Subject: Air-driven glove for hand rehabilitation

Hello,

We supply equipment to stroke clinics and to patients who exercise at home. We need a pneumatic rehabilitation glove that opens and closes a weak hand. This order is for the left hand in size L: hands 160 to 180 mm long and 70 to 90 mm broad. We expect to sell 20,000 a year.

The glove must curl each finger from straight through 180 degrees, summed over its joints, and straighten it again. The thumb should close onto the side of the index finger. Each fingertip should press with 1 N at normal pressure. A therapist must be able to leave out any digit by hand, during a session. One helper must be able to put the glove on a limp hand.

Our pump unit stands on the table and is finished. It supplies -70 to +130 kPa, normally +100 kPa for closing, and at most 8 litres of free air a minute. Its single outlet is a push-in fitting for a plain 5 mm stem, 14 mm deep. At the fastest of its nine speeds, one stroke should take 1 second.

On the hand the glove may weigh 170 g, not counting the supply hose. It should stand no more than 25 mm above the back of the hand, so that a loose sleeve passes over it. It is worn indoors on warm, damp skin, so we want nothing electrical on it. Plan for 50,000 strokes, about a year of daily exercise.

Our contract maker handles soft goods and small plastic products. It has cutting, sewing, moulding, forming, machining and light metalwork, and regular suppliers of textiles, fittings, tubing and fasteners.

Regards

---

**What a weak finger asks of the air**

The hardest moment for closing is a straight finger pressing with its tip. From the bend over the knuckle to the fingertip is 5.5 spacings of 18 mm, so 99 mm, and 1 N there asks 0.099 N m. The hand must also be opened, and the pump offers vacuum for that. Whatever lies on the finger therefore has to push and pull.

I consider cords along the fingers, pulled by air cylinders at the wrist. They need guides on the palm side, where the patient holds things, and a second set to open the hand. A soft moulded bladder on the back of the finger curls it well, but under vacuum it goes flat and hardly pulls. A corrugated tube along the back does both: pressure lengthens it against the cloth, and vacuum closes its folds.

The tube measures 17 mm over the folds and 10 mm in the valleys, and the air works on about 136 mm². At 100 kPa that is 13.6 N. Stretching a group of folds by 4.5 mm at 0.55 N/mm costs 2.5 N, which leaves 11.1 N. The tube's axis lies 10 mm above the cloth, which puts the lowest crest 0.5 mm above the 1 mm strip beneath it. The lever to the middle of the strip is 9.5 mm, so the torque is 11.1 × 9.5 = 0.106 N m. A tube of 14 mm over the folds would work on some 105 mm² and give 0.076 N m, which is too little. A larger one would stand higher, take more air and crowd its neighbour, since the knuckles lie about 22 mm apart.

For opening, 70 kPa pulls with 9.5 N. The finger itself is now the strut, because the closed end of its pocket bears on the fingertip. The lever runs from the tube down to the finger's joints, about 20 mm, so the pull gives 0.19 N m before the folds take their share.

**Blown tubes, and what holds them down**

Each tube is blow moulded in one piece from LDPE, in a soft copolymer grade with a modulus of about 40 MPa. Its tip is closed and it has no joint along its length to leak. I blow it to a half-curled rest, so that the stroke is shared between closing the folds and stretching them. The little finger's and thumb's tubes start from a 9.4 mm parison, which lies inside the 10 mm valleys and is not pinched there. The long tubes bow more and need 11.4 mm, so the mould nips their skin and that flash must be trimmed.

A tube pushed from both ends wants to bow out. Every 18 mm a 7 mm ABS clip holds it, leaving groups of four folds that at rest are shorter than they are wide. There are 27 clips, and a cap at each of the five tips. I could sew the clips straight to the glove, but then the machinist would sew around a finished tube. Instead TPU feet are sewn down first, while the work is open. The tube is leak tested, laid on them, and clipped and bonded. At these numbers clips, caps and feet are all injection moulded. The price is that a tube cannot be replaced without breaking bonds.

At the hand end the tube's cuff is drilled to 9 mm and pushed over three 9.8 mm barbs in an ABS root block. Cement holds poorly on polyethylene, so I rely on this 9% stretch. Vacuum pulls the cuff off with about 4 N, and with up to 6.5 N while the folds are still stretched, or 6.8 N on the little finger. I estimate a hold of 18 N, or 7 N when warm and at the limits of size, still to be tested.

**The back of a finger grows in a fist**

The finger's joints lie about 10.5 mm below the strip, so a 180 degree curl (3.14 rad) lengthens the back by 33 mm. A strip that does not stretch would leave only the slip of the fingertip in its pocket. I estimate that at 7 mm on the largest long finger, good for 38 degrees. Plain elastic would let the tube lengthen without bending anything. I choose stretch-stop polyester webbing, which gives 4.5 mm in each 18 mm link and then comes taut. The little finger has only six links, so its webbing gives 5 mm in each. That leaves it 10.85 N × 9.5 mm = 0.103 N m when straight, and over its 81 mm the 1 N asks 0.081. One laser-cut strip runs from the root foot to the tip foot of each digit.

Under it lies a 2 mm neoprene cover, die cut in one piece. A stretch-knit pocket takes the fingertip and a loop holds the first bone.

**Getting it onto a limp hand**

A closed glove would have to be pulled over fingers that do not help. So the palm stays open. The wrap is a back panel with two flaps that meet under the wrist on hook tape. Tabs from the webs hook onto the closing flap, and a 21 mm strap goes over the tubes and round the wrist. Most of the cloth is die cut flat. The back panel and the inner flap, which rounds the ball of the thumb, are shaped warm over pads.

**One hose, five digits**

The pump has one outlet, so the air is divided on the hand. A small ABS distributor with a cemented lid has one inlet and five outlets. Making the box itself airtight would mean sealing its whole rim. As it is, the 31 × 62 × 13 mm box only traps the distributor and clamps the hoses, and three screws open it. Each digit has a bought stopcock rated at 2 bar. Electric valves are ruled out by the brief.

The branch tubes are silicone, 5 × 3 mm. A thin tube folds at about E/4(1-ν²) × (wall/mean radius)³. With E = 3 MPa that is 125 kPa for this size, but 64 kPa for a 6 × 4 hose, less than the vacuum. The supply hose is therefore polyurethane. It is cut to 1 m and ends in an acetal plug with a 5 mm stem, 16 mm long, so 2 mm stay outside the fitting.

**Assembly**

The gusset, covers, strips and feet are sewn first, then the loops and pockets, then the flaps and tabs. The tested tubes are clipped on. The closed manifold is set in place and sewn by its three ears, and the cocks and tubes are pushed together. The strap closes last.

**Against the brief**

- 1 N at each fingertip: not yet shown, since the tubes need another material, as the 50,000 strokes below explain. With LDPE folds a straight finger gets 0.106 against 0.099 N m, which is only 7% spare. In a full fist I estimate 0.06 against 0.05 N m. There the folds take 0.07 of the air's 13.6 N × 9.5 mm = 0.13 N m and may take 0.08, so the new ones may be about a seventh stiffer at most. To be tested.
- 180 degrees of curl: met by estimate on the long fingers, not yet shown on the largest little finger. On the long fingers 31.5 mm of strip and about 7 mm of slip allow 210 degrees on the largest hand. The largest little finger would stop at about 177 with 4.5 mm a link. With 5 mm its six links add 3 mm, or 16 degrees, for slightly more strain in the folds. The resulting 193 degrees lean on the slip, so they are to be tried on such a hand.
- Straightening: about 0.13 N m is left on a straight finger, by estimate and with LDPE folds; stiffer ones leave less. That suits a weak hand, not one in strong spasm. To be tested.
- Thumb onto the index: met on the empty glove, where the thumb touches after turning 24 degrees past its rest at the knuckle. On a hand, to be tested.
- One second a stroke: missed with all five digits. Fully curled, the tubes hold roughly 110 cm³, so 220 cm³ of free air at 100 kPa, of which about 60 is already inside. The pump brings 133 cm³ a second at best, so a stroke takes 1.2 s or more, and 1.5 s from full vacuum, which leaves only 18 of those 60. The pump is finished and thinner tubes would lose the 1 N, so I ask the buyer whether that will do.
- Leaving out a digit: missed with the present cocks. They are shut by hand, but can hold the digit clenched. A venting type has to be found, with handles no longer than the present ones. Two neighbouring 23 mm handles cannot both stand square at 17.5 mm spacing, but at 70 degrees they are shut and pass each other.
- 170 g: about 150 g by estimate with the old parts. Copolyester is denser than LDPE and the venting cocks may be heavier, so the glove is to be weighed with both.
- 25 mm height: met with the present cocks; the venting ones may stand 4 mm higher at most. The cock handles stand 18.9 mm above the cloth, so 21 mm above the skin. The thumb's cock hangs beside the wrist, with its middle 22 mm and its shut handle about 37 mm out from the cloth, so the loose sleeve still has to be tried. If it catches, that cock must move inward.
- Pump fitting, and nothing electrical: met. The plain 5 mm stem is 16 mm long for a depth of 14 mm, and the cocks are turned by hand.
- Warm, damp skin: not shown. The suppliers of the cloths must first prove them fit for it.
- Hand sizes and putting on: to be tried on patients.
- 50,000 strokes: missed with LDPE, and my main worry. I estimate 4.2 MPa in the folds at 130 kPa, and 5 to 6 MPa of bending over a fist, against a yield of 4 to 5. They will take some set. So the tubes must be blown in a copolyester elastomer, which bends further without set. It costs more and most blowing grades are stiffer, so a grade and wall that keep the 1 N, and the grip on the barbs, have to be worked out, and the new tubes tested over the 50,000.

Two weak points remain. A shut cock keeps its digit under pressure even when the hose is pulled, so the helper must open it. That could hold a weak hand clenched, so each cock must be a type that vents its digit when shut, also at 70 degrees, and that fits the 12 mm between strap and box. And the box overhangs the cuff by 22 mm, held only by the ears at its front. Before release it needs a second hold near the cuff's edge, which isn't in the model yet. That hold must come undone, because the cuff is folded back to reach two of the box's screws.

Still open, since the model below has the old parts:

- Cocks, tube material and the box's second hold: release waits for all three.
- Stroke time: release waits for the buyer's answer.

design.py (build123d, millimetres) builds the pieces and their assembly, and ends with product, the parts list, where each made piece names the folder of its shop programs. Its other words: bodies: what moves as one, the first standing still; joins: how the copies of a body hold; joints: a tree, each at 0 in the pose drawn; order: each copy with the way it comes from, and how far; show: about six seconds of the product at work; stands: false if it is held, hung or bolted down; slings: cloth or cord fast to two bodies; bends: pressed aside as the other moves; yearly: how many are made in a year; spec: the ratings, loads, sizes and flows of such a product; drives: what moves each axis; tools: tool points with their payload. Part 1 of 2:

FILE: design.py
"""Pneumatic hand rehabilitation glove, left hand, size L.

One corrugated tube lies along each digit, held by clips whose feet are sewn to one strip and one cover. Pressure lengthens the tube
against the strip and curls the wearer's finger; vacuum shortens it, and straightens the finger by the pocket round its end.
The pump unit is a cabinet of its own: the glove ends at its hose plug.
"""
import functools
import math
from bisect import bisect

from build123d import *


# Digits. Each clip has a frame of its own: x toward the fingertip, z up from the top of the cloth.
PITCH = 18  # clip to clip along the unstretched cloth
ROOT_BEND, MID_BEND, TIP_BEND = 10, 15, 25  # the set of one group of folds: on the hand, along the finger, at the fingertip
KNUCKLE = 2  # the clip just ahead of the knuckle joint; the web between two fingers lies at the next one
JOINT_Z = -2  # the empty digit bends about its cloth; worn, the cloth stretches and it follows the finger's joints, 8 mm lower
CURL, KNUCKLE_RANGE = 24, (-15, 40)  # how far a group bends past its set; the one over the knuckle goes further
DIGITS = {  # knuckle clip on the hand, heading, droop, roll, groups of folds
    "little": ((-21, -33.5, -9), 1.5, 22.5, 0, 6),
    "ring": ((-28.5, -11.5, -3), 0, 11, 0, 7),
    "middle": ((-35.5, 11, 3), -1.5, 8, 0, 7),
    "index": ((-28.5, 33.5, 0), -4, 9.5, 0, 7),
    "thumb": ((-6, 75, -25.5), -19, 15, 33, 5),
}
FINGERS = ("little", "ring", "middle", "index")
HAND_TILT, HAND_HEIGHT = 13.9, 56

AIR_Z = 10  # axis above the cloth
FOLDS, CREST_D, VALLEY_D, LAND_D = 4, 17, 10, 10  # a land lies under each clip
CREST_R, VALLEY_R, FLANK = 1, 0.3, 10
PARISON = (9.4, 1.85)  # diameter and wall, the same all along; it lies inside the valleys, so the mould pinches no seam into folds or cuff
LONG_PARISON = (11.4, 1.4)  # of the same weight, and the narrowest that the long tube's bow allows: the mould nips its skin, and that flash is trimmed
# What either parison leaves in the folds; a group stretches 1 mm under FOLD_RATE newtons
CREST_WALL, VALLEY_WALL, FOLD_RATE = 0.33, 0.5, 0.55
LAND_WALL = 0.5  # the least: lands and head are hardly blown up and keep up to the parison's wall, inward, where nothing meets them
CUFF_L, CUFF_BORE = 10.2, 9  # the one bore that mates: it is drilled to size after blowing
NECK_D, NECK_STEP, NOSE_R = 8.9, 0.7, 1.2
HEAD_D, HEAD_X, HEAD_RAMP = 10.2, 2.2, 0.2  # on the neck at the fingertip: vacuum pulls the tip cap back by it

# Clips, tip caps and feet; the feet are TPU of 95 Shore A
DRAFT = 0.7
CLIP_L, CLIP_W, CLIP_TOP_W, CLIP_TOP, CLIP_WAIST, CLIP_EDGE = 7, 13.6, 11.4, 17, 9, 0.5
CLIP_DIMPLE, CLIP_DIMPLE_PITCH = (1.4, 0.25), 5.5  # diameter and depth
CAP_WINDOW = (7, 15.4)  # its sill and its lintel
CAP_END, CLIP_PLAY, CLIP_NIP = 1.8, 0.1, 0.35  # the legs close CLIP_NIP under the tube from each side
FOOT_W, FOOT_FLOOR, FOOT_TOP, FOOT_END, FOOT_PLAY = 16.8, 3, 5.8, 1.2, 0.1
FOOT_RETURN_Y, FOOT_RETURN_TOP = 6, 4
REST = (2, 6)  # the rib of a foot that shuts the tube into its clip
TOE, HEEL, HEEL_Y, HEEL_TOP, HEEL_STITCH = 3, 4, 4.6, 2.7, (-6, 13)  # of the tip foot
CATCH_Z, CATCH, CATCH_END = 4.3, 0.6, 0.5
STITCH_D, STITCH_END, STITCH_W, THREAD_GROOVE = 1.3, 1.6, 7, (1.6, 0.5)

# Root block
ROOT_L, ROOT_W, ROOT_TOP, ROOT_WALL = 14, 16, 18.5, 1.4
ROOT_REAR = CLIP_L / 2 - ROOT_L
ROOT_PORT_Z, ROOT_MOUTH = 7.5, 10.6
SPIGOT, SPIGOT_HEAD = (9.2, 9.8, 8, 6.6), 2  # shank, crest, tip and bore; the tip leads into the cuff, and the crests stretch it by 9%
SPIGOT_BARBS, SPIGOT_PITCH, SPIGOT_RAMP, SPIGOT_BACK = 3, 2.5, 1, 0.3  # they hold the cuff against the pull of the vacuum; it is wetted with alcohol to go on
ROOT_WEB = 3  # the width of the spigot's web where it stands on the floor

# Tubes and barbs
TUBE_D, TUBE_BORE, HOSE_D, HOSE_BORE = 5, 3, 6, 4
BARB_L, BARB_HEAD, BARB_LEAD = 7, 3, 0.25
TUBE_BARB = (3.5, 3.9, 3.2, 1.3)  # shank, crest, tip and bore for 5 x 3 tube
HOSE_BARB = (4.4, 4.9, 4.1, 1.8)  # the same for 6 x 4 hose
TUBE_GAP, TUBE_HELD = 0.5, 5  # from the root of a barb: where its tube ends, and how far the tube is held straight

# Cloth of the digits
# The strip is stretch-stop webbing: its polyester warps are gathered on elastic, and come taut when a link has grown by STRIP_GIVE
STRIP_T, STRIP_W, STRIP_GIVE = 1, 16, 4.5
LITTLE_GIVE = 5  # the little finger has a link less than the long ones, so its webbing gives more in each
TAIL_W, WAIST_W, WAIST_TAPER = 12, 6, 2  # of the strip: under the root foot, and under the first folds
COVER_T, COVER_W, COVER_NOSE, COVER_NOSE_R = 2, 22, 8, 7.5
WELT, OVERLOCK = 0.4, 1.2  # the seam round each digit: how far it stands out from the pocket, and how far in its stitches lie
POCKET_T, POCKET_R = 1, 6.5
LOOP_W, LOOP_R, LOOP_FOLD, LOOP_LAP = 11, 9, 1.5, 5  # its two ends are folded in and sewn flat under the cover
# Depths under the cover, for inside girths of 54, 60 and 67 mm: the knit stretches a sixth at most over a hand of size L.
SMALL_POCKET_DEPTH, POCKET_DEPTH, THUMB_POCKET_DEPTH = 11.5, 14.5, 18
SEAM_LINE = (0.8, 0.15)  # width of a row of stitches, and how deep it draws the neoprene in

# Wrap, in the frame of the hand: x toward the wrist, y toward the thumb
CLOTH = 2
PANEL_FRONT, CUFF_X, SEAM_Z, WRIST = -14, 73, -13, 38  # WRIST: half the width of the cuff
DECK_Z, DECK_FROM, CUFF_Z = -2.5, 31, -3.5
PANEL_ROWS = (  # x, edge at the little finger, edge at the thumb, width of the rounded shoulder; the first and last rows are trimmed off
    (-21, -45, 45, 5), (PANEL_FRONT, -44.5, 45, 5), (-7, -44, 45, 5), (0, -43.5, 45, 5), (7, -43, 44.5, 5), (14, -42.5, 43.5, 5), (20, -41.5, 42, 5.5),
    (26, -39.5, 39.5, 7), *((x, -WRIST, WRIST, 8) for x in range(DECK_FROM, CUFF_X + 7, 6)))
PANEL_LAND = 6  # half the flat that a carrier strip lies on
PALM_Z, HEEL_R, HEEL_ANGLE, THENAR_R = -38, 18, 42, 12
# The inner flap flares round the ball of the thumb, under the thumb's root foot: the wrap is 250 mm round there, and 182 at the cuff
THENAR_FRONT, THENAR_SEAM_R, THENAR_FOOT_R, THENAR_FLAT = 20, 3.5, 10, 18
THENAR_ROWS = {  # at these rows of the back panel: y and z of the ball's centre, its radius, and the slope of the palm up from it
    14: (62, -35.5, 13, 28), 20: (62, -36.5, 13, 29), 26: (61.5, -37.5, 13, 29), 31: (60, -36.8, 12, 27), 37: (57.5, -35.8, 10.5, 25),
    43: (53, -34.5, 9.5, 25), 49: (47.5, -32, 9.5, 24), 55: (40, -28, 9.5, 17), 61: (31, -23.5, 11, 5)}
FLAP_FRONT, FLAP_END, FLAP_TONGUE, FLAP_CORNER, INNER_END = 29, 33, 6, 6, -3
TONGUE_TURN = 18  # degrees that the tongue reaches round the heel of the hand, under the little tab's hook
HOOK_T, HOOK_MARGIN, PATCH_R, FLAP_HOOK = 1, 2, 2, (32, 24)
BINDING_T, BINDING_W, HEM = 1, 6, 3  # HEM: from the closing flap's edge to the row of stitches round it
GUSSET_OUT, GUSSET_CORNER = 11, 7  # the free edge, beside the thumb
GUSSET_IN = ((0, 17), (6, 28.2), (18, 28.8), (30, 31.5), (41, 34.7))  # along and across the thumb: clear of the strap, then its seam
STRAP_X, STRAP_W, STRAP_TOP, STRAP_R = 31.5, 21, 12, (7, 12)  # corners at the thumb and at the little finger
STRAP_START, STRAP_FLAT, STRAP_TURN, STRAP_END, STRAP_TIP_R, STRAP_HOOK = -14, 34, (8, 25), 12, 5, (10, 17)
TABS = {  # width, width in the web, y at the centre of its round end
    "Little tab": (11, 4, -3.5),
    "Ring tab": (11, 4, 8.5),
    "Thumb tab": (17, 6, 23),
}
TAB_END, TAB_FLAT, TAB_HOOK, TAB_HOOK_X = 29, 25, (16, 6), 11.5
TAB_R, TAB_LAP, TAB_AHEAD, TAB_BITE = 7, 8, 1, 0.2  # its turn round the web, its seam, and how far that draws it into the neoprene
THUMB_WEB_Y, WEB_TAB_W = 22, 16  # across the gusset
WEB_TAB_PATH = [TAB_LAP, (8, 193), 22]

# Cocks, bought: origin where the bores cross. Open with the handle along the tube; shut from 45 to 135 degrees.
COCK_D, COCK_BOTTOM, COCK_TOP = 9.6, -5.5, 5
SEAT_D, SEAT_FLOOR, SEAT_GRIP, PORT_D = 6, -4, 0.04, 1.8  # the plug is SEAT_GRIP larger than its seat
HUB_D, HUB_PLAY, HANDLE_L, HANDLE_W, HANDLE_Z, HANDLE_TOP = 10, 0.15, 23, (5, 3.8), 8, 11.4
DIMPLE_D, DIMPLE_FLOOR = 3.6, 2.2
COCK_PITCH, COCK_X = 17.5, -6.5  # from the front of the manifold
THUMB_COCK = ((70, 60, -13), 3, -12, -150)  # place, heading, droop and roll

# Manifold: origin under the middle of its front edge
BOX_X, BOX_L, BOX_W, BOX_H, BOX_WALL, BOX_R, BOX_EDGE, BOX_DRAFT = 64.5, 31, 62, 13, 1.6, (2, 8), 0.8, 1
PORT_Z, INLET_Y, THUMB_Y, SLOT_PLAY = 7.5, -15, 19.5, 0.2
LABEL_T, LABEL_MARGIN, LABEL_PLAY = 0.3, 1.7, 0.3
PLAQUE, PLAQUE_R = (19, 7, 0.4), 1.5  # recess in each side: length, height, depth
SCREWS = ((9, -COCK_PITCH), (9, COCK_PITCH), (25.2, 2))  # from below; the cuff is folded back to reach the front two
SCREW_D, SCREW_L, SCREW_HEAD, SCREW_PILOT, SCREW_HOLE, SCREW_WELL = 2.2, 8, (4.2, 1.8), 1.75, 2.5, (4.8, 2.2)
BOSS_D, PAD_D, PAD_TOP = 4.6, 7.4, 3.6
EAR_L, EAR_W, EAR_STITCH = 9, 7, 3.4
RAIL_X, RAIL_W, RAIL_L, RAIL_WALL, LID_T, LID_SPIGOT = 17, 8, 57.4, 1.4, 1.1, 0.8  # distributor
RAIL_RIB, RAIL_RIB_PITCH, INSIDE_R = (1.2, 4), 51, 0.4
SADDLE_X, SADDLE_T, SADDLE_GAP, SADDLE_PINCH = 23.7, 1.2, 0.4, 0.1  # clamps of the two rear hoses

# Hose plug. Its plain stem goes 14 mm into the 5 mm push-in fitting of the pump unit, and leaves the release collar free
PLUG_RIBS, PLUG_RIB_D, PLUG_RIB_PITCH, PLUG_RIB_T, PLUG_CORE_D = 4, 10, 3.2, 1.8, 7
STEM_D, STEM_L = 5, 16

# How the two long hoses lie: no bend is tighter than the 15 mm that they are sold for
HOSE_R, HOSE_LEAD = 15, 10
HOSE_BENDS = ((-169, 166, 8), (96, 130, 19), (10, 50, 15))  # twist, angle, straight after it; the hose is 1 m long on the product
THUMB_WAY = ((114, 23, 3.5), (131, 27, 2.5), (149, 52, -9), (130, 70, -16), (100, 63, -9.5))


def tan(angle):
    return math.tan(math.radians(angle))


def sin(angle):
    return math.sin(math.radians(angle))


def cos(angle):
    return math.cos(math.radians(angle))


# ---------------------------------------------------------------- places

HAND = Pos(0, 0, HAND_HEIGHT) * Rot(0, HAND_TILT, 0)
BOX = Pos(BOX_X, 0, DECK_Z)
PORTS_Y = [(k - 1.5) * COCK_PITCH for k in range(4)]
COCKS = {name: BOX * Pos(COCK_X, y, PORT_Z) for name, y in zip(FINGERS, PORTS_Y)}
COCKS["thumb"] = Pos(THUMB_COCK[0]) * Rot(0, 0, THUMB_COCK[1]) * Rot(0, THUMB_COCK[2], 0) * Rot(THUMB_COCK[3], 0, 0)
RAIL_TOP = BOX_H - BOX_WALL - LID_T - SLOT_PLAY


def bends(digit):
    return [ROOT_BEND] * KNUCKLE + [MID_BEND] * (DIGITS[digit][4] - KNUCKLE - 1) + [TIP_BEND]


def step(bend):
    return Pos(PITCH / 2, 0, 0) * Rot(0, bend, 0) * Pos(PITCH / 2, 0, 0)


def radius(bend):
    """Of the top of the cloth between two clips."""
    return PITCH / 2 / tan(bend / 2)


@functools.cache
def stations(digit):
    """The frames of the root block, the clips and the tip cap."""
    knuckle, heading, droop, roll = DIGITS[digit][:4]
    frames = [Pos(knuckle) * Rot(0, 0, 180 + heading) * Rot(roll, 0, 0) * Rot(0, droop, 0) * (step(ROOT_BEND) * step(ROOT_BEND)).inverse()]
    for bend in bends(digit):
        frames.append(frames[-1] * step(bend))
    return frames


def round_arc(bend, angle):
    """From a frame on the cloth to the one that lies so many degrees further round the same curve."""
    return Pos(0, 0, -radius(bend)) * Rot(0, angle, 0) * Pos(0, 0, radius(bend))


def midway(digit, k):
    """The corner of the cloth between clips k and k + 1."""
    return stations(digit)[k] * Pos(PITCH / 2, 0, 0) * Rot(0, bends(digit)[k] / 2, 0)


def crown(digit, k):
    """On the cloth, half way round from clip k to the next."""
    return stations(digit)[k] * round_arc(bends(digit)[k], bends(digit)[k] / 2)


# ---------------------------------------------------------------- actuator

def fold_frame(bend, share):
    """On the axis of a bellows, in the frame of the clip behind it: share runs from 0 at that clip's face to 1 at the next one's."""
    r = (PITCH - CLIP_L) / 2 / tan(bend / 2)
    return Pos(CLIP_L / 2, 0, -r) * Rot(0, share * bend, 0) * Pos(0, 0, r + AIR_Z)


@functools.cache
def corrugated(bend, inside=False):
    """The room within the outer or the inner face of one group of folds, from the middle of the land behind it; the last ends in the closed head."""
    wall, half = inside * LAND_WALL, CLIP_L / 2
    land_r, neck_r, nose = LAND_D / 2 - wall, NECK_D / 2 - wall, CLIP_L - CAP_END - wall
    ahead = [(half, land_r)]
    if bend == TIP_BEND:
        ahead = [(NECK_STEP, neck_r), (HEAD_X + wall, neck_r), (HEAD_X + HEAD_RAMP + wall, HEAD_D / 2 - wall), (nose, HEAD_D / 2 - wall)]
    last, rims, slices = 2 * FOLDS, [], []
    with BuildPart() as group:
        for k in range(last + 1):
            plane, out = Plane(fold_frame(bend, k / last)), 1 if k % 2 else -1
            if k % 2:
                r, tip = CREST_R - inside * CREST_WALL, CREST_D / 2 - inside * CREST_WALL
            else:
                r, tip = VALLEY_R + inside * VALLEY_WALL, VALLEY_D / 2 - inside * VALLEY_WALL if 0 < k < last else land_r
            x, y = r * cos(FLANK), tip - out * r * (1 - sin(FLANK))
            with BuildSketch(plane) as ring:
                with BuildLine():
                    if k == 0:
                        Polyline((0, tip), (-half, tip), (-half, 0), (0, 0))
                    if k == last:
                        Polyline((0, tip), *ahead, (ahead[-1][0], 0), (0, 0))
                    for side in [-1] * (k > 0) + [1] * (k < last):
                        TangentArc((0, tip), (side * x, y), tangent=(side, 0))
                        Polyline((side * x, y), (side * x, 0), (0, 0))
                        rims.append((Plane(plane.location * Pos(side * x, 0, 0) * Rot(90, 0, 0) * Rot(0, 90, 0)), y))
                make_face()
                if k == last and bend == TIP_BEND:
                    fillet(ring.vertices().sort_by_distance(ahead[-1])[0], NOSE_R - wall)
            slices.append(revolve(axis=Axis(plane.origin, plane.x_dir), mode=Mode.PRIVATE))
        for flank in zip(rims[::2], rims[1::2]):
            for plane, r in flank:
                with BuildSketch(plane):
                    Circle(r)
            slices.append(loft(ruled=True, mode=Mode.PRIVATE))
        add(slices[0].fuse(*slices[1:], glue=True))
    return group.part


@functools.cache
def hollow_group(bend):
    with BuildPart() as group:
        add(corrugated(bend))
        add(corrugated(bend, inside=True), mode=Mode.SUBTRACT)
    return group.part


def along_digit(digit, group):
    """A digit's groups of folds end to end, in the frame of its root block."""
    root = stations(digit)[0].inverse()
    return [group(bend).moved(root * frame) for frame, bend in zip(stations(digit), bends(digit))]


CUFF_END = CLIP_L / 2 - CUFF_L


def make_bellows(digit):
    """One moulding from the cuff to the closed head, blown to its resting curve; the spigot in its cuff is its only joint."""
    with BuildPart() as bellows:
        add(along_digit(digit, hollow_group))
        with BuildSketch(Plane.YZ), Locations((0, AIR_Z)):
            Circle(LAND_D / 2)
            Circle(CUFF_BORE / 2, mode=Mode.SUBTRACT)
        extrude(amount=CUFF_END)
    return bellows.part


def clip_body():
    """The faceted outside of a clip or tip cap, with a groove in each side for the catch of its foot."""
    with BuildPart() as band:
        with BuildSketch(Plane.YZ.offset(-CLIP_L / 2)) as face:
            groove = CLIP_W / 2 - CATCH - FOOT_PLAY
            side = [(CLIP_W / 2, FOOT_FLOOR), (CLIP_W / 2, CATCH_Z), (groove, CATCH_Z), (groove, FOOT_TOP),
                    (CLIP_W / 2, FOOT_TOP + CATCH), (CLIP_W / 2, CLIP_WAIST), (CLIP_TOP_W / 2, CLIP_TOP)]
            Polygon(*side, *[(-y, z) for y, z in reversed(side)], align=None)
            rows = face.vertices().group_by(Axis.Y)
            chamfer(rows[0] + rows[-1], CLIP_EDGE)
        extrude(amount=CLIP_L, taper=DRAFT)
    return band.part


def clip_slot(d, length):
    """The seat of the tube, open below between two legs with a lead-in; it widens toward the wrist."""
    gap = d / 2 - CLIP_NIP
    with BuildPart() as slot:
        for x, draft in ((-CLIP_L / 2, length * tan(DRAFT)), (length - CLIP_L / 2, 0)):
            with BuildSketch(Plane.YZ.offset(x)):
                with Locations((0, AIR_Z)):
                    Circle((d + CLIP_PLAY) / 2 + draft)
                side = [(gap + draft + CLIP_EDGE, 0), (gap + draft + CLIP_EDGE, FOOT_FLOOR - CLIP_EDGE), (gap + draft, CATCH_Z), (gap + draft, AIR_Z)]
                Polygon(*side, *[(-y, z) for y, z in reversed(side)], align=None)
        loft(ruled=True)
    return slot.part


CLIP_SLOT, CAP_SLOT = (LAND_D, CLIP_L), (NECK_D, HEAD_X)


def head_room():
    """The chamber in the tip cap, open below."""
    r, rear, front = HEAD_D / 2 + CLIP_PLAY, HEAD_X - CLIP_L / 2 - CLIP_PLAY, CLIP_L / 2 - CAP_END + CLIP_PLAY
    with BuildPart() as room:
        for z, taper in ((r, DRAFT), (-AIR_Z, -DRAFT)):
            with BuildSketch(Plane.XY.offset(AIR_Z)), Locations(((rear + front) / 2, 0)):
                Rectangle(front - rear, 2 * r)
            extrude(amount=z, taper=taper)
        fillet(room.edges().group_by(Axis.Z)[-1].filter_by(Axis.X), r - 0.2)
    return room.part


def cap_window(side):
    """The chamber is open to that side."""
    (sill, lintel), length = CAP_WINDOW, CLIP_L - CAP_END - HEAD_X
    with BuildPart() as window:
        with BuildSketch(Plane.XZ), Locations((HEAD_X + (length - CLIP_L) / 2, (sill + lintel) / 2)):
            RectangleRounded(length - 2 * CLIP_PLAY, lintel - sill, 0.5)
        extrude(amount=-side * CLIP_W / 2, taper=-DRAFT)
    return window.part


def make_clip():
    """It snaps down over a land of the tube and into its foot, and holds no air."""
    with BuildPart() as clip:
        add(clip_body())
        add(clip_slot(*CLIP_SLOT), mode=Mode.SUBTRACT)
        with BuildSketch(Plane.XY.offset(CLIP_TOP)), GridLocations(0, CLIP_DIMPLE_PITCH, 1, 2):
            Circle(CLIP_DIMPLE[0] / 2)
        extrude(amount=-CLIP_DIMPLE[1], taper=55, mode=Mode.SUBTRACT)
    return clip.part


def make_tip_cap():
    """It snaps down over the head of the tube, which pushes on its end wall and pulls on its rear wall."""
    with BuildPart() as cap:
        add(clip_body())
        chamfer(cap.faces().sort_by(Axis.X)[-1].edges().filter_by(lambda e: e.center().Z > CLIP_TOP - 0.2 and e.length > 2), CLIP_EDGE)
        add([clip_slot(*CAP_SLOT), head_room(), cap_window(1), cap_window(-1)], mode=Mode.SUBTRACT)
        with BuildSketch(Plane.YZ.offset(-CLIP_L / 2)), Locations((0, AIR_Z)):  # clears the step from the last fold to the neck
            Circle(LAND_D / 2 + CLIP_PLAY)
        extrude(amount=NECK_STEP, taper=40, mode=Mode.SUBTRACT)
    return cap.part


FEET = {  # the rear end of its seat, what stands ahead of the seat
    "Root foot": (ROOT_REAR, FOOT_END),
    "Foot": (-CLIP_L / 2, FOOT_END),
    "Tip foot": (-CLIP_L / 2, TOE),
}


def make_foot(name):
    """A cradle that is box-stitched through the strip and the cloth. Its clip or block snaps under two catches, and is bonded to floor and cheeks."""
    rear, toe = FEET[name]
    front, sole, cheek, tip = CLIP_L / 2, STRIP_T * (name != "Root foot"), CLIP_W / 2 + FOOT_PLAY, name == "Tip foot"
    seat_l, middle, upright = front - rear, (front + rear) / 2, (Align.CENTER, Align.CENTER, Align.MIN)
    stitches = (seat_l - 2 * STITCH_END, STITCH_W)
    with BuildPart() as foot:
        with BuildSketch(Plane.XY.offset(sole)), Locations((middle + (toe - FOOT_END) / 2, 0)):
            RectangleRounded(seat_l + FOOT_END + toe, FOOT_W, 1)
        extrude(amount=FOOT_TOP - sole, taper=1)
        chamfer(foot.edges().group_by(Axis.Z)[-1], 0.4)
        with Locations((middle, 0, FOOT_FLOOR)):
            Box(seat_l + 2 * FOOT_PLAY, 2 * cheek, FOOT_TOP, align=upright, mode=Mode.SUBTRACT)
        ends = {"Root foot": [front], "Foot": [rear, front], "Tip foot": [rear]}[name]
        for x in ends:  # room for the first fold of a bellows
            with Locations((x + math.copysign(FOOT_PLAY + FOOT_END, x), 0)):
                Box(2 * FOOT_END, 2 * FOOT_RETURN_Y, 2 * FOOT_TOP, mode=Mode.SUBTRACT)
                with Locations((0, 0, FOOT_RETURN_TOP)):
                    Box(2 * FOOT_END, 2 * cheek, FOOT_TOP, align=upright, mode=Mode.SUBTRACT)
        with BuildSketch(Plane.YZ.offset(middle)):
            barb_y = CLIP_W / 2 - CATCH
            Polygon((barb_y, CATCH_Z + FOOT_PLAY), (cheek, CATCH_Z + FOOT_PLAY), (cheek, FOOT_TOP), (barb_y, CATCH_Z + 0.5), align=None)
            mirror(about=Plane.YZ)
        extrude(amount=seat_l / 2 - CATCH_END - ROOT_WALL * (name == "Root foot"), both=True)
        with BuildSketch(Plane.XY.offset(FOOT_FLOOR)), Locations((middle, 0)), GridLocations(stitches[0], 0, 2, 1):  # the thread lies sunk under the clip
            SlotCenterToCenter(STITCH_W, THREAD_GROOVE[0], rotation=90)
        extrude(amount=-THREAD_GROOVE[1], mode=Mode.SUBTRACT)
        with Locations((middle, 0, FOOT_FLOOR)), GridLocations(*stitches, 2, 2):
            Hole(STITCH_D / 2)
        if name == "Root foot":  # it stands on the wrap astride the tail of the strip, and the feed tube passes over its rear wall
            Box(4 * ROOT_L, TAIL_W + 2 * SLOT_PLAY, 2 * STRIP_T, mode=Mode.SUBTRACT)
            with Locations((rear, 0, ROOT_PORT_Z)):
                Cylinder(TUBE_D / 2 + SLOT_PLAY, 4 * FOOT_END, rotation=(0, 90, 0), mode=Mode.SUBTRACT)
        else:
            with BuildSketch(Plane.XY.offset(FOOT_FLOOR)):
                RectangleRounded(*REST, 0.5)
            extrude(amount=AIR_Z - (HEAD_D if tip else LAND_D) / 2 - CLIP_PLAY / 2 - FOOT_FLOOR, taper=1)
        if tip:  # the toe backs the cap against the thrust of the tube, and two sewn heels keep it from tipping
            heel_w = FOOT_W / 2 - HEEL_Y
            with BuildSketch(Plane.XY.offset(sole)), Locations((rear - HEEL / 2, 0)), GridLocations(0, FOOT_W - heel_w, 1, 2):
                RectangleRounded(HEEL + 2 * FOOT_PLAY, heel_w - 2 * FOOT_PLAY, 0.5)
            extrude(amount=HEEL_TOP - sole, taper=1)
            with Locations((HEEL_STITCH[0], 0, HEEL_TOP)), GridLocations(0, HEEL_STITCH[1], 1, 2):
                Hole(STITCH_D / 2)
    return foot.part


def barb(at, way, sizes, sunk=0.0):
    """A hose barb that stands on the point `at` and points along x; its shank reaches `sunk` into what carries it."""
    shank, crest, tip = (d / 2 for d in sizes[:3])
    with BuildPart() as tail:
        with BuildSketch(Plane(at, x_dir=(way, 0, 0), z_dir=(0, 0, 1))):
            Polygon((-sunk, 0), (BARB_L, 0), (BARB_L, tip - BARB_LEAD), (BARB_L - BARB_LEAD, tip), (BARB_L - BARB_HEAD, crest),
                    (BARB_L - BARB_HEAD - 0.3, shank), (-sunk, shank), align=None)
        revolve(axis=Axis(at, (1, 0, 0)))
    return tail.part


def air_way(at, way, d, length):
    """The bore of a barb, which widens from the point `at` along x with the draft of its pin."""
    with BuildPart() as bore:
        with BuildSketch(Plane(at, z_dir=(way, 0, 0))):
            Circle(d / 2)
        extrude(amount=length, taper=-DRAFT)
    return bore.part


SPIGOT_X = CLIP_L / 2 - ROOT_WALL  # its tip


def make_root_block():
    """A frame that stands in the root foot. The tube's cuff goes through its front wall onto a barbed spigot, which the feed tube's barb opens into."""
    shank, crest, tip, bore = (d / 2 for d in SPIGOT)
    inner, web_to = ROOT_REAR + ROOT_WALL, CUFF_END - TUBE_GAP
    with BuildPart() as block:
        with BuildSketch(Plane.XZ), Locations((ROOT_REAR + ROOT_L / 2, (ROOT_TOP + FOOT_FLOOR) / 2)):
            RectangleRounded(ROOT_L, ROOT_TOP - FOOT_FLOOR, 0.6)
        extrude(amount=ROOT_W / 2, both=True, taper=DRAFT)
        with BuildSketch(Plane.YZ):  # narrowed to go between the cheeks of the foot
            Polygon((CLIP_W / 2 - CLIP_EDGE, FOOT_FLOOR - 0.1), (ROOT_W, FOOT_FLOOR - 0.1), (ROOT_W, FOOT_TOP + 0.3), (CLIP_W / 2, FOOT_TOP + FOOT_PLAY), (CLIP_W / 2, FOOT_FLOOR + CLIP_EDGE), align=None)
            mirror(about=Plane.YZ)
        extrude(amount=ROOT_L, both=True, mode=Mode.SUBTRACT)
        window_z, window_h = (CATCH_Z + ROOT_TOP - ROOT_WALL) / 2, ROOT_TOP - ROOT_WALL - CATCH_Z
        with BuildSketch(Plane.XZ), Locations(((inner + SPIGOT_X) / 2, window_z)):  # open to both sides; the catches bear on its sill
            RectangleRounded(SPIGOT_X - inner, window_h, 0.5)
        extrude(amount=ROOT_W / 2, both=True, taper=-DRAFT, mode=Mode.SUBTRACT)
        with Locations(((inner + web_to - 0.5) / 2, 0, window_z)):
            Box(web_to - inner + 0.5, ROOT_WALL, window_h + 0.5)
            Box(web_to - inner + 0.5, ROOT_WEB, (window_h + 0.5) / 2, align=(Align.CENTER, Align.CENTER, Align.MAX))
        with BuildSketch(Plane.XY.offset(AIR_Z)):
            crests = [SPIGOT_X - SPIGOT_HEAD - k * SPIGOT_PITCH for k in range(SPIGOT_BARBS)]
            teeth = [corner for x in crests for corner in ((x + SPIGOT_RAMP, shank), (x, crest), (x - SPIGOT_BACK, shank))]
            Polygon((inner - 0.5, 0), (SPIGOT_X, 0), (SPIGOT_X, tip), *teeth[1:], (inner - 0.5, shank), align=None)
        revolve(axis=Axis((0, 0, AIR_Z), (1, 0, 0)))
        add(barb((ROOT_REAR, 0, ROOT_PORT_Z), -1, TUBE_BARB, 0.5))
        add(air_way((inner, 0, AIR_Z), 1, 2 * bore, ROOT_L), mode=Mode.SUBTRACT)
        add(air_way((SPIGOT_X, 0, AIR_Z), 1, ROOT_MOUTH, ROOT_L), mode=Mode.SUBTRACT)
        add(air_way((inner + 0.5, 0, ROOT_PORT_Z), -1, TUBE_BARB[3], ROOT_L), mode=Mode.SUBTRACT)
    return block.part


# ---------------------------------------------------------------- cloth that is cut flat and laid round

def walk(path):
    """Frames along the middle of a band that starts at the origin toward +x. A step is a length, or (radius, angle) for a bend, up if positive."""
    frames = [Location()]
    for leg in path:
        if isinstance(leg, tuple):
            centre = math.copysign(leg[0], leg[1])
            frames.append(frames[-1] * Pos(0, 0, centre) * Rot(0, -leg[1], 0) * Pos(0, 0, -centre))
        else:
            frames.append(frames[-1] * Pos(leg, 0, 0))
    return frames


def turned(path):
    """The same band seen from its other edge."""
    return [(leg[0], -leg[1]) if isinstance(leg, tuple) else leg for leg in path]


def band_section(path, thickness):
    """The edge of such a band, as a face in the XZ plane."""
    frames = walk(path)
    at = lambda frame, side: tuple(Plane.XZ.to_local_coords((frame * Pos(0, 0, side * thickness / 2)).position))[:2]
    with BuildSketch(Plane.XZ) as section:
        with BuildLine():
            for frame, leg, after in zip(frames, path, frames[1:]):
                for side in (1, -1):
                    if isinstance(leg, tuple):
                        ThreePointArc(at(frame, side), at(frame * walk([(leg[0], leg[1] / 2)])[-1], side), at(after, side))
                    else:
                        Line(at(frame, side), at(after, side))
            for frame in (frames[0], frames[-1]):
                Line(at(frame, 1), at(frame, -1))
        make_face()
    return section.sketch


def corners(part, frame):
    """The two short edges at the end of a band."""
    plane = Plane(frame)
    return part.edges().filter_by(lambda e: abs(plane.to_local_coords(e.center()).X) < 0.01 and abs(plane.to_local_coords(e.center()).Z) < 0.01 and e.length < CLOTH + 0.01)


def make_band(path, thickness, width, first_r=0, last_r=0):
    with BuildPart() as band:
        extrude(band_section(path, thickness), amount=width / 2, both=True)
        for frame, r in ((Location(), first_r), (walk(path)[-1], last_r)):
            if r:
                fillet(corners(band.part, frame), r)
    return band.part


def leg_length(leg):
    return leg[0] * math.radians(abs(leg[1])) if isinstance(leg, tuple) else leg


def developed(path):
    return sum(map(leg_length, path))


def reached(path, run):
    """The frame so far along a band."""
    k = next(k for k in range(len(path)) if developed(path[:k + 1]) >= run)
    share = (run - developed(path[:k])) / leg_length(path[k])
    return walk([*path[:k], (path[k][0], share * path[k][1]) if isinstance(path[k], tuple) else share * path[k]])[-1]


def digit_path(digit, z, behind, nose):
    """Along a digit, z above the top of its cloth: from so many degrees behind the knuckle clip to so far past the tip cap's middle."""
    return [(radius(ROOT_BEND) + z, -behind), (radius(MID_BEND) + z, -MID_BEND * bends(digit).count(MID_BEND)), (radius(TIP_BEND) + z, -TIP_BEND), nose]


TAIL_L = FOOT_END - ROOT_REAR  # from the rear end of the strip to the root block's frame
WAIST = (TAIL_L + CLIP_L / 2 + FOOT_END - WAIST_TAPER, TAIL_L + PITCH - CLIP_L / 2 - FOOT_END)
STRIP_EDGE = [(0, TAIL_W / 2), (WAIST[0], TAIL_W / 2), (WAIST[0] + WAIST_TAPER, WAIST_W / 2), (WAIST[1] - WAIST_TAPER, WAIST_W / 2), (WAIST[1], STRIP_W / 2)]


def strip_path(digit):
    return [TAIL_L, *digit_path(digit, STRIP_T / 2, KNUCKLE * ROOT_BEND, CLIP_L / 2 + TOE)]


def make_strip(digit):
    """One length from the root foot to the tip foot: it takes the whole thrust of the tube, and bridges the cover's seam."""
    with BuildPart() as strip:
        add(make_band(strip_path(digit), STRIP_T, STRIP_W))
        with BuildSketch():
            Polygon(*STRIP_EDGE, (WAIST[1], STRIP_W), (0, STRIP_W), align=None)
            mirror(about=Plane.XZ)
        extrude(amount=3 * STRIP_T, both=True, mode=Mode.SUBTRACT)
    return strip.part


# Degrees from the knuckle clip back to the seam with the wrap; the thumb's is as long as the little finger's
KNUCKLE_SPANS = {digit: math.degrees((PANEL_FRONT - DIGITS["little" if digit == "thumb" else digit][0][0]) / radius(ROOT_BEND)) for digit in DIGITS}


def cover_path(digit):
    return digit_path(digit, -COVER_T / 2, KNUCKLE_SPANS[digit], COVER_NOSE)


def make_cover(digit):
    """The back of a digit, cut flat in one piece. It is zigzag stitched to the edge of the wrap, and overlocked all round."""
    width, depth = SEAM_LINE
    with BuildPart() as cover:
        add(make_band(cover_path(digit), COVER_T, COVER_W, last_r=COVER_NOSE_R))
        for inset, z, mode in ((OVERLOCK, 0, Mode.SUBTRACT), (OVERLOCK + width, -depth, Mode.ADD)):
            back = math.degrees(inset / radius(ROOT_BEND))
            row = make_band(digit_path(digit, z, KNUCKLE_SPANS[digit] - back, COVER_NOSE - inset), 2 * depth, COVER_W - 2 * inset, last_r=COVER_NOSE_R - inset)
            add(row.moved(Pos(0, 0, COVER_T / 2) * round_arc(ROOT_BEND, back) * Pos(0, 0, z)), mode=mode)
    return cover.part


def loop_path(depth):
    """As long round as a pocket of that depth."""
    side, fold = depth - LOOP_R + LOOP_FOLD + POCKET_T / 2, (LOOP_FOLD, 90)
    return [LOOP_LAP, fold, side, (LOOP_R, 180), side, fold, LOOP_LAP]


def make_loop(depth):
    """It holds the finger's first bone, just ahead of the web; a helper guides a limp finger on from it into the pocket."""
    return make_band(loop_path(depth), POCKET_T, LOOP_W)


PALM_R = (SEAM_Z - PALM_Z - HEEL_R * sin(HEEL_ANGLE)) / (1 - sin(HEEL_ANGLE))
PALM_FLAT = WRIST - HEEL_R - (PALM_R - HEEL_R) * cos(HEEL_ANGLE)  # how far the flat under the wrist reaches toward the little finger
FLAP_W = CUFF_X - FLAP_FRONT


def heel(out):
    """The two bends under the little finger's side of the wrist, so far outside the closing flap's outer face."""
    return [(HEEL_R + out, HEEL_ANGLE), (PALM_R + out, 90 - HEEL_ANGLE)]


FLAP_PATH = [*heel(-CLOTH / 2), PALM_FLAT + FLAP_END]
INNER_Z = PALM_Z + CLOTH + 2 * HOOK_T  # the inner flap's outside, under the wrist
INNER_PATH = [SEAM_Z - INNER_Z - THENAR_R, (THENAR_R - CLOTH / 2, -90), WRIST - THENAR_R - INNER_END]


def flap_layer(inset, out, thickness):
    """What lies so far inside the closing flap's free edges; its middle is so far outside the flap's outer face."""
    path, reach = [*heel(out), FLAP_PATH[-1] - inset], FLAP_W / 2 + FLAP_FRONT - FLAP_TONGUE - inset
    tongue = [(PALM_R + out, TONGUE_TURN - math.degrees(inset / PALM_R)), path[-1]]
    end = walk(path)[-1]
    start = end * walk(tongue)[-1].inverse()
    with BuildPart() as layer:
        extrude(band_section(tongue, thickness).moved(start), amount=reach, dir=(0, 1, 0))
        fillet([corners(layer.part, frame).sort_by(Axis.Y)[-1] for frame in (start, end)], FLAP_CORNER - inset)
        extrude(band_section(path, thickness), amount=FLAP_W / 2 - inset, both=True)
    return layer.part.moved(Pos(0, 0, -out - CLOTH / 2))


def make_closing_flap():
    """It runs from the seam at the little finger under the wrist; its tongue, toward the palm, takes the tabs."""
    width, depth = SEAM_LINE
    with BuildPart() as flap:
        add(flap_layer(0, -CLOTH / 2, CLOTH))
        add(flap_layer(HEM, 0, 2 * depth), mode=Mode.SUBTRACT)
        add(flap_layer(HEM + width, -depth, 2 * depth))
    return flap.part


STRAP_SIDE = WRIST + CLOTH
STRAP_PATH = [STRAP_TOP - STRAP_R[0] - STRAP_START, (STRAP_R[0] - CLOTH / 2, -90), 2 * STRAP_SIDE - sum(STRAP_R), (STRAP_R[1] - CLOTH / 2, -90),
              STRAP_TOP - STRAP_R[1] - SEAM_Z, *[(r, -angle) for r, angle in heel(CLOTH / 2)], PALM_FLAT + STRAP_FLAT, STRAP_TURN, STRAP_END]
STRAP_PATCH = walk(STRAP_PATH)[-1] * Pos(-STRAP_END / 2, 0, -CLOTH / 2) * Rot(180, 0, 0)


def seam_line(place, size):
    """The row of stitches that holds a hook patch, in the face from which this frame's z points into the cloth."""
    width, depth = SEAM_LINE
    with BuildPart() as line:
        with BuildSketch(Plane(place)):
            RectangleRounded(size[0] - width, size[1] - width, PATCH_R)
            RectangleRounded(size[0] - 3 * width, size[1] - 3 * width, PATCH_R - width, mode=Mode.SUBTRACT)
        extrude(amount=depth, both=True)
    return line.part


def make_strap():
    """Sewn into the seam at the thumb side; it goes over the tubes and round the wrist, and hooks onto the ball of the thumb."""
    with BuildPart() as strap:
        add(make_band(STRAP_PATH, CLOTH, STRAP_W, last_r=STRAP_TIP_R))
        add(seam_line(STRAP_PATCH * Pos(0, 0, -CLOTH), STRAP_HOOK), mode=Mode.SUBTRACT)
    return strap.part


GUSSET_PATH = [FOOT_END - ROOT_REAR + 1, (radius(ROOT_BEND) - CLOTH / 2, KNUCKLE_SPANS["thumb"] - KNUCKLE * ROOT_BEND)]
GUSSET = stations("thumb")[0] * Pos(-GUSSET_PATH[0], 0, -CLOTH / 2)
THUMB_WEB = GUSSET * walk(GUSSET_PATH)[-1] * Pos(0, THUMB_WEB_Y, 0)  # on its front edge


def make_gusset():
    """The web of the thumb, sewn onto the side of the back panel and, round the root foot, down onto the inner flap; the thumb's cover is sewn to its front edge."""
    reach, past = GUSSET_IN[-1][1], GUSSET_IN[-1][0] + PITCH
    with BuildPart() as gusset:
        extrude(band_section(GUSSET_PATH, CLOTH), amount=reach + 1, both=True)
        with BuildSketch(Plane.XY.offset(CLOTH)) as plan:
            Polygon((0, -GUSSET_OUT), (past, -GUSSET_OUT), (past, reach), *reversed(GUSSET_IN), align=None)
            fillet(plan.vertices().sort_by_distance((0, -GUSSET_OUT))[0], GUSSET_CORNER)
        extrude(amount=-PITCH, mode=Mode.INTERSECT)
    return gusset.part


def tab_seam(name):
    """Where a tab meets the cloth that it is sewn under: the inner edge of its finger's cover, just behind the web, or the front of the gusset."""
    if name == "Thumb tab":
        return THUMB_WEB * Pos(-TAB_R / 2, 0, -CLOTH - 3 * TAB_BITE)
    return crown(name.split()[0].lower(), KNUCKLE) * Pos(TAB_AHEAD, -COVER_W / 2, TAB_BITE - COVER_T - CLOTH / 2)


def tab_place(name):
    width, _, y = TABS[name]
    end, seam = Vector(TAB_END - width / 2, y, PALM_Z - HOOK_T - CLOTH / 2), tab_seam(name).position
    return Pos(end) * Rot(0, 0, math.degrees(math.atan2(seam.Y - end.Y, seam.X - end.X))) * Pos(-width / 2, 0, 0)


def tab_path(name):
    """Flat on the closing flap, up the palm, round the web, and back along its seam."""
    seam = Plane(tab_place(name).inverse() * tab_seam(name))
    slope = math.degrees(math.atan2(seam.z_dir.X, seam.z_dir.Z))
    run, rise = seam.origin.X - TAB_R * sin(slope) - TAB_FLAT, seam.origin.Z - TAB_R * cos(slope) - TAB_R
    climb = math.degrees(math.atan2(rise, run))
    return [TAB_FLAT, (TAB_R, climb), math.hypot(run, rise), (TAB_R, 180 - slope - climb), TAB_LAP]


def make_tab(name):
    """A strap from the web between two digits down the palm; it holds the glove back on the hand, and its round end hooks onto the closing flap."""
    (width, neck, _), path = TABS[name], tab_path(name)
    frames = walk(path)
    with BuildPart() as tab:
        add(make_band(path[:2], CLOTH, width, first_r=width / 2 - 0.5))
        with BuildSketch(Plane(frames[2])):
            Polygon((0, -width / 2), (path[2], -neck / 2), (path[2], neck / 2), (0, width / 2), align=None)
        extrude(amount=CLOTH / 2, both=True)
        add(make_band(path[3:], CLOTH, neck).moved(frames[3]))
        add(seam_line(Pos(TAB_HOOK_X, 0, -CLOTH / 2), TAB_HOOK), mode=Mode.SUBTRACT)
    return tab.part


WEB_HOOK = walk(WEB_TAB_PATH)[-1] * Pos(-HOOK_MARGIN - TAB_HOOK[0] / 2, 0, CLOTH / 2)


def make_web_tab():
    """It carries the thumb tab on over the web, and lies undone; in use its end is drawn tight and hooked onto the back of the hand."""
    with BuildPart() as tab:
        add(make_band(WEB_TAB_PATH, CLOTH, WEB_TAB_W, last_r=WEB_TAB_W / 2 - 0.5))
        add(seam_line(WEB_HOOK * Pos(0, 0, -CLOTH), TAB_HOOK), mode=Mode.SUBTRACT)
    return tab.part


def make_patch(size, thickness=HOOK_T):
    with BuildPart() as patch:
        with BuildSketch():
            RectangleRounded(*size, PATCH_R)
        extrude(amount=thickness)
    return patch.part


# ---------------------------------------------------------------- cloth that is shaped over a form

POCKETS = {  # depth, and the groups of folds that it lies under behind the last
    "Pocket": (POCKET_DEPTH, 2),
    "Small pocket": (SMALL_POCKET_DEPTH, 1),
    "Thumb pocket": (THUMB_POCKET_DEPTH, 1),
}


def pocket_path(z, nose, groups):
    """Upside down, from the fingertip back: z under the cover."""
    return [nose, (radius(TIP_BEND) - COVER_T - z, TIP_BEND), (radius(MID_BEND) - COVER_T - z, groups * MID_BEND)]


def pocket_room(name, inset, low, high):
    """What lies so far inside the seam round a pocket, from low to high under the cover; it runs on past the mouth."""
    z, nose = (low + high) / 2, COVER_NOSE - inset
    with BuildPart() as room:
        extrude(band_section(pocket_path(z, nose, POCKETS[name][1] + 1), high - low).moved(Pos(-nose, 0, z)), amount=COVER_W / 2 - inset, both=True)
        fillet(room.edges().filter_by(Axis.Z).group_by(Axis.X)[0], COVER_NOSE_R - inset)
    return room.part


def pocket_body(name, inset, low):
    """The same with its belly rounded: the pocket's outside (inset 0), or its inside."""
    high = POCKETS[name][0] - inset
    with BuildPart() as body:
        add(pocket_room(name, WELT + inset, low, high))
        belly = [face for face in body.faces() if face.normal_at().Z > 0.5 and face.normal_at().X < 0.01]
        rim = [edge for face in belly for edge in face.edges() if abs(edge.center().Y) > 1 or edge.center().X < 0]
        fillet(rim, POCKET_R - inset)
    return body.part


def make_pocket(name):
    """One sleeve from the loop to the closed fingertip, overlocked to the cover: the finger slides in it, and finds no way out.
    Its mouth is cut on the slant, so that the belly leads the fingertip in."""
    depth, groups = POCKETS[name]
    with BuildPart() as pocket:
        add([pocket_body(name, 0, 0), pocket_room(name, 0, 0, POCKET_T)])
        add(pocket_body(name, POCKET_T, -1), mode=Mode.SUBTRACT)
        split(bisect_by=Plane.YZ.offset(walk(pocket_path(depth, 0, groups))[-1].position.X), keep=Keep.BOTTOM)
    return pocket.part


def ease(share):
    share = min(max(share, 0), 1)
    return share * share * (3 - 2 * share)


@functools.cache
def track(finger):
    """Points on the cloth under a finger, from the knuckle back to the end of its root block."""
    root = stations(finger)[0]
    return [(root * round_arc(ROOT_BEND, angle)).position for angle in range(KNUCKLE * ROOT_BEND + 2, -1, -1)] + [(root * Pos(ROOT_REAR, 0, 0)).position]

def panel_top(x, y):
    """The back panel lies level under each root strip, eases from one to the next, and runs out into the deck under the manifold."""
    deck = DECK_Z + (CUFF_Z - DECK_Z) * ease((x - CUFF_X + BINDING_W + 5) / 5)
    lands = []
    for finger in FINGERS:
        points = track(finger)
        k = min(bisect([p.X for p in points], x), len(points) - 1)
        a, b = points[k - 1], points[k]
        p = a + (b - a) * ((min(x, b.X + 3) - a.X) / (b.X - a.X))
        lands.append((p.Y, p.Z + (deck - p.Z) * ease((x - points[-1].X) / (DECK_FROM - points[-1].X))))
    return lands[0][1] + sum((z1 - z0) * ease((y - y0 - PANEL_LAND) / (y1 - y0 - 2 * PANEL_LAND)) for (y0, z0), (y1, z1) in zip(lands, lands[1:]))


def panel_line(row, inset=0.0):
    """Points across the back panel from seam to seam, on its outside or so far inside it."""
    x, near, far, shoulder = row
    flat = [(y, panel_top(x, y)) for y in (near + shoulder + (far - near - 2 * shoulder) * k / 28 for k in range(29))]
    sides = []
    for edge, way, top in ((near, 1, flat[0][1]), (far, -1, flat[-1][1])):
        drop = min(shoulder, top - SEAM_Z - 0.6)
        sides.append([(edge + way * inset, SEAM_Z)] + [(edge + way * (shoulder - (shoulder - inset) * cos(a)), top - drop + (drop - inset) * sin(a)) for a in (0, 22, 45, 68)])
    inside = []
    for y, z in flat:
        normal = Vector(panel_top(x - 0.5, y) - panel_top(x + 0.5, y), panel_top(x, y - 0.5) - panel_top(x, y + 0.5), 1).normalized()
        reach = inset / (1 - normal.X ** 2)
        inside.append((y - reach * normal.Y, z - reach * normal.Z))
    return sides[0] + inside + sides[1][::-1]


def panel_steps():
    """Spline parameters that all lines across the panel share."""
    return [-3.9, -3.2, -2.4, -1.6, -0.8, *range(29), 28.8, 29.6, 30.4, 31.2, 31.9]


def panel_spline(row, inset):
    return Edge.make_spline([Vector(y, z) for y, z in panel_line(row, inset)], parameters=panel_steps())


def make_back_panel():
    with BuildPart() as panel:
        for row in PANEL_ROWS:
            with BuildSketch(Plane.YZ.offset(row[0])):
                with BuildLine():
                    outside, inside = panel_spline(row, 0), panel_spline(row, CLOTH)
                    add([outside, inside])
                    Line(outside @ 0, inside @ 0)
                    Line(outside @ 1, inside @ 1)
                make_face()
        loft()
        split(bisect_by=Plane.YZ.offset(PANEL_FRONT))
        split(bisect_by=Plane.YZ.offset(CUFF_X), keep=Keep.BOTTOM)
    return panel.part


FLARE_ROWS = [row for row in PANEL_ROWS if row[0] >= min(THENAR_ROWS)]
FLARE_OVER = 3  # the form runs on past the seam and past the flap's end


def flare_line(row):
    """Points on the middle of the inner flap: down from the seam, out round the ball of the thumb, up the palm and along under the wrist."""
    x, _, edge, _ = row
    y, z, r, slope = THENAR_ROWS.get(x, (WRIST - THENAR_R, INNER_Z + THENAR_R, THENAR_R, 0))
    r, seam_y = r - CLOTH / 2, edge - CLOTH / 2
    out, down = y - seam_y - THENAR_SEAM_R, SEAM_Z - z
    top = math.sqrt(out ** 2 + down ** 2 - (r + THENAR_SEAM_R) ** 2)
    flare = math.degrees(math.atan2(out, down) + math.atan2(r + THENAR_SEAM_R, top))
    rise = INNER_Z + CLOTH / 2 - z + r * cos(slope) - THENAR_FOOT_R * (1 - cos(slope))
    path = [FLARE_OVER, (THENAR_SEAM_R, flare), top, (r, -flare - 90 - slope), rise / sin(slope) if slope else 0, (THENAR_FOOT_R, slope)]
    start = Plane((x, seam_y, SEAM_Z + FLARE_OVER), x_dir=(0, 0, -1), z_dir=(0, 1, 0)).location
    path.append((start * walk(path)[-1]).position.Y - THENAR_FLAT)
    flat = [Vector(x, THENAR_FLAT + (INNER_END - FLARE_OVER - THENAR_FLAT) * k / 10, INNER_Z + CLOTH / 2) for k in range(11)]
    return [(start * reached(path, developed(path) * k / 36)).position for k in range(36)] + flat


@functools.cache
def flare_splines(side):
    """The inner flap's outside (1) or inside (-1) at each row; where it tapers, the wall is cut on the slant."""
    lines, splines = [flare_line(row) for row in FLARE_ROWS], []
    beside = lambda items, k: (items[max(k - 1, 0)], items[min(k + 1, len(items) - 1)])
    for i, line in enumerate(lines):
        points, (before, after) = [], beside(lines, i)
        for k, point in enumerate(line):
            behind, ahead = beside(line, k)
            normal = (after[k] - before[k]).cross(ahead - behind).normalized()
            point += normal * (side * CLOTH / 2 / (1 - normal.X ** 2))
            points.append(Vector(point.Y, point.Z))
        splines.append(Edge.make_spline(points, parameters=list(range(len(points)))))
    return splines


def make_inner_flap():
    """It is sewn to the back panel, carries the thumb's root foot under the gusset, and goes round the ball of the thumb to the palm."""
    with BuildPart() as flap:
        for row, outside, inside in zip(FLARE_ROWS, flare_splines(1), flare_splines(-1)):
            with BuildSketch(Plane.YZ.offset(row[0])):
                with BuildLine():
                    add([outside, inside])
                    Line(outside @ 0, inside @ 0)
                    Line(outside @ 1, inside @ 1)
                make_face()
        loft()
        with Locations((THENAR_FRONT, INNER_END, SEAM_Z)):
            Box(CUFF_X - THENAR_FRONT, 3 * WRIST, 2 * WRIST, align=(Align.MIN, Align.MIN, Align.MAX), mode=Mode.INTERSECT)
    return flap.part


CUFF_R = PANEL_ROWS[-1][3]
BINDING_PATHS = {"Back binding": [CUFF_Z - SEAM_Z - CUFF_R, (CUFF_R - CLOTH / 2, -90), 2 * (WRIST - CUFF_R), (CUFF_R - CLOTH / 2, -90), CUFF_Z - SEAM_Z - CUFF_R],
                 "Flap binding": turned(FLAP_PATH), "Inner binding": turned(INNER_PATH)}


def make_binding(name):
    """Tape folded over the edge of the cuff, and stitched through along its edges."""
    path, (seam_w, seam_depth) = BINDING_PATHS[name], SEAM_LINE
    with BuildPart() as binding:
        extrude(band_section(path, CLOTH + 2 * BINDING_T).moved(Pos(0, BINDING_T, 0)), amount=BINDING_W + BINDING_T, dir=(0, -1, 0))
        fillet(binding.edges().group_by(Axis.Y)[-1].filter_by(lambda e: abs(e.length - CLOTH - 2 * BINDING_T) > 0.01), BINDING_T)
        for thickness, mode in ((CLOTH + 3 * BINDING_T, Mode.SUBTRACT), (CLOTH + 2 * (BINDING_T - seam_depth), Mode.ADD)):
            extrude(band_section(path, thickness).moved(Pos(0, seam_w - BINDING_W, 0)), amount=seam_w, dir=(0, 1, 0), mode=mode)
        extrude(band_section(path, CLOTH), amount=BINDING_W, dir=(0, -1, 0), mode=Mode.SUBTRACT)
    return binding.part


# ---------------------------------------------------------------- cocks

def make_cock_body():
    with BuildPart() as body:
        for height in (COCK_TOP, COCK_BOTTOM):
            with BuildSketch():
                Circle(COCK_D / 2)
            extrude(amount=height, taper=1)
        add([barb((way * COCK_D / 2, 0, 0), way, TUBE_BARB, 1) for way in (1, -1)])
        with Locations((0, 0, COCK_TOP)):
            Hole(SEAT_D / 2, COCK_TOP - SEAT_FLOOR)
        add([air_way((way, 0, 0), way, TUBE_BARB[3], COCK_D / 2 + BARB_L) for way in (1, -1)], mode=Mode.SUBTRACT)
    return body.part


def make_cock_plug():
    """The handle lies along the port. The plug is tight in its seat, which seals it and keeps it where it is set."""
    under, end, r = COCK_TOP + HUB_PLAY, SEAT_FLOOR + HUB_PLAY, (SEAT_D + SEAT_GRIP) / 2
    with BuildPart() as plug:
        with BuildSketch(Plane.XZ):
            Polygon((0, HANDLE_Z), (0, end), (r - 0.4, end), (r, end + 0.8), (r, under), (HUB_D / 2 - 0.3, under), (HUB_D / 2, HANDLE_Z), align=None)
        revolve(axis=Axis.Z)
        with BuildSketch(Plane.XY.offset(HANDLE_Z)) as handle:
            tip = (HANDLE_L - HANDLE_W[1]) / 2
            Polygon((0, -HANDLE_W[0] / 2), (tip, -HANDLE_W[1] / 2), (tip, HANDLE_W[1] / 2), (0, HANDLE_W[0] / 2), (-tip, HANDLE_W[1] / 2), (-tip, -HANDLE_W[1] / 2), align=None)
            with GridLocations(2 * tip, 0, 2, 1):
                Circle(HANDLE_W[1] / 2)
            Circle(HUB_D / 2)
            fillet(handle.vertices().filter_by(lambda v: abs(v.X) < HUB_D / 2 and abs(v.Y) > 1), 1.5)
        extrude(amount=HANDLE_TOP - HANDLE_Z, taper=1)
        fillet(plug.edges().group_by(Axis.Z)[-1], 0.8)
        with BuildSketch(Plane.XY.offset(HANDLE_TOP)):
            Circle(DIMPLE_D / 2)
        extrude(amount=DIMPLE_FLOOR - HANDLE_TOP, taper=1.5, mode=Mode.SUBTRACT)
        Cylinder(PORT_D / 2, COCK_D, rotation=(0, 90, 0), mode=Mode.SUBTRACT)
    return plug.part


# ---------------------------------------------------------------- manifold

def box_plan(inset, z):
    with BuildSketch(Plane.XY.offset(z)) as plan:
        with Locations((BOX_L / 2, 0)):
            Rectangle(BOX_L - 2 * inset, BOX_W - 2 * inset)
        for end, r in zip((0, -1), BOX_R):
            fillet(plan.vertices().group_by(Axis.X)[end], max(r - inset, 0.5))
    return plan.sketch


WALL_PORTS = [(0, y, TUBE_D) for y in PORTS_Y] + [(BOX_L, INLET_Y, HOSE_D), (BOX_L, THUMB_Y, TUBE_D)]
PLAQUE_X, PLAQUE_Z = BOX_R[0] + 1 + PLAQUE[0] / 2, (BOX_H + BOX_WALL) / 2


def wall_slot(x, y, d):
    """The way of a tube through the cover's wall: round above, open to the rim below."""
    with BuildPart() as slot:
        with BuildSketch(Plane.YZ.offset(x)):
            r = d / 2 + SLOT_PLAY
            with Locations((y, PORT_Z)):
                Circle(r)
            Polygon((y - r - 0.15, 0), (y + r + 0.15, 0), (y + r, PORT_Z), (y - r, PORT_Z), align=None)
        extrude(amount=BOX_WALL + 0.8, both=True)
    return slot.part


def saddle(y, d, root):
    """Half of a clamp that stands on the floor or hangs from the roof; the screws close it, and it squeezes the hose behind the crest of its barb."""
    top = PORT_Z + math.copysign(SADDLE_GAP, root - PORT_Z)
    with BuildPart() as jaw:
        with BuildSketch(Plane.XY.offset(root)), Locations((SADDLE_X, y)):
            Rectangle(SADDLE_T, d + 2 * SADDLE_T)
        extrude(amount=top - root, taper=DRAFT)
        with Locations((SADDLE_X, y, PORT_Z)):
            Cylinder((d - SADDLE_PINCH) / 2, 2 * SADDLE_T, rotation=(0, 90, 0), mode=Mode.SUBTRACT)
    return jaw.part


def make_box_cover():
    with BuildPart() as cover:
        extrude(box_plan(0, BOX_WALL), amount=BOX_H - BOX_WALL, taper=BOX_DRAFT)
        fillet(cover.edges().group_by(Axis.Z)[-1], BOX_EDGE)
        extrude(box_plan(BOX_WALL, BOX_WALL), amount=BOX_H - 2 * BOX_WALL, taper=BOX_DRAFT, mode=Mode.SUBTRACT)
        fillet(cover.edges(Select.LAST).group_by(Axis.Z)[-1], INSIDE_R)
        extrude(box_plan(LABEL_MARGIN - LABEL_PLAY, BOX_H), amount=-LABEL_T, mode=Mode.SUBTRACT)
        add([wall_slot(*port) for port in WALL_PORTS], mode=Mode.SUBTRACT)
        add([saddle(y, d, BOX_H - BOX_WALL) for x, y, d in WALL_PORTS if x])
        for side in (1, -1):
            with BuildSketch(Plane.XZ.offset(side * BOX_W / 2)), Locations((PLAQUE_X, PLAQUE_Z)):
                RectangleRounded(*PLAQUE[:2], PLAQUE_R)
            extrude(amount=-side * (PLAQUE[2] + 0.1), mode=Mode.SUBTRACT)
        with BuildSketch(Plane.XY.offset(PAD_TOP)), Locations(*SCREWS):
            Circle(BOSS_D / 2)
        extrude(amount=BOX_H - BOX_WALL - PAD_TOP, taper=-DRAFT)
        with BuildSketch(Plane.XY.offset(PAD_TOP)), Locations(*SCREWS):
            Circle(SCREW_PILOT / 2)
        extrude(amount=BOX_H - BOX_WALL - PAD_TOP - 0.4, taper=0.5, mode=Mode.SUBTRACT)
        with BuildSketch(Plane.XY.offset(PAD_TOP)), Locations(*SCREWS):  # lead-ins
            Circle(SCREW_HOLE / 2)
        extrude(amount=0.5, taper=45, mode=Mode.SUBTRACT)
    return cover.part
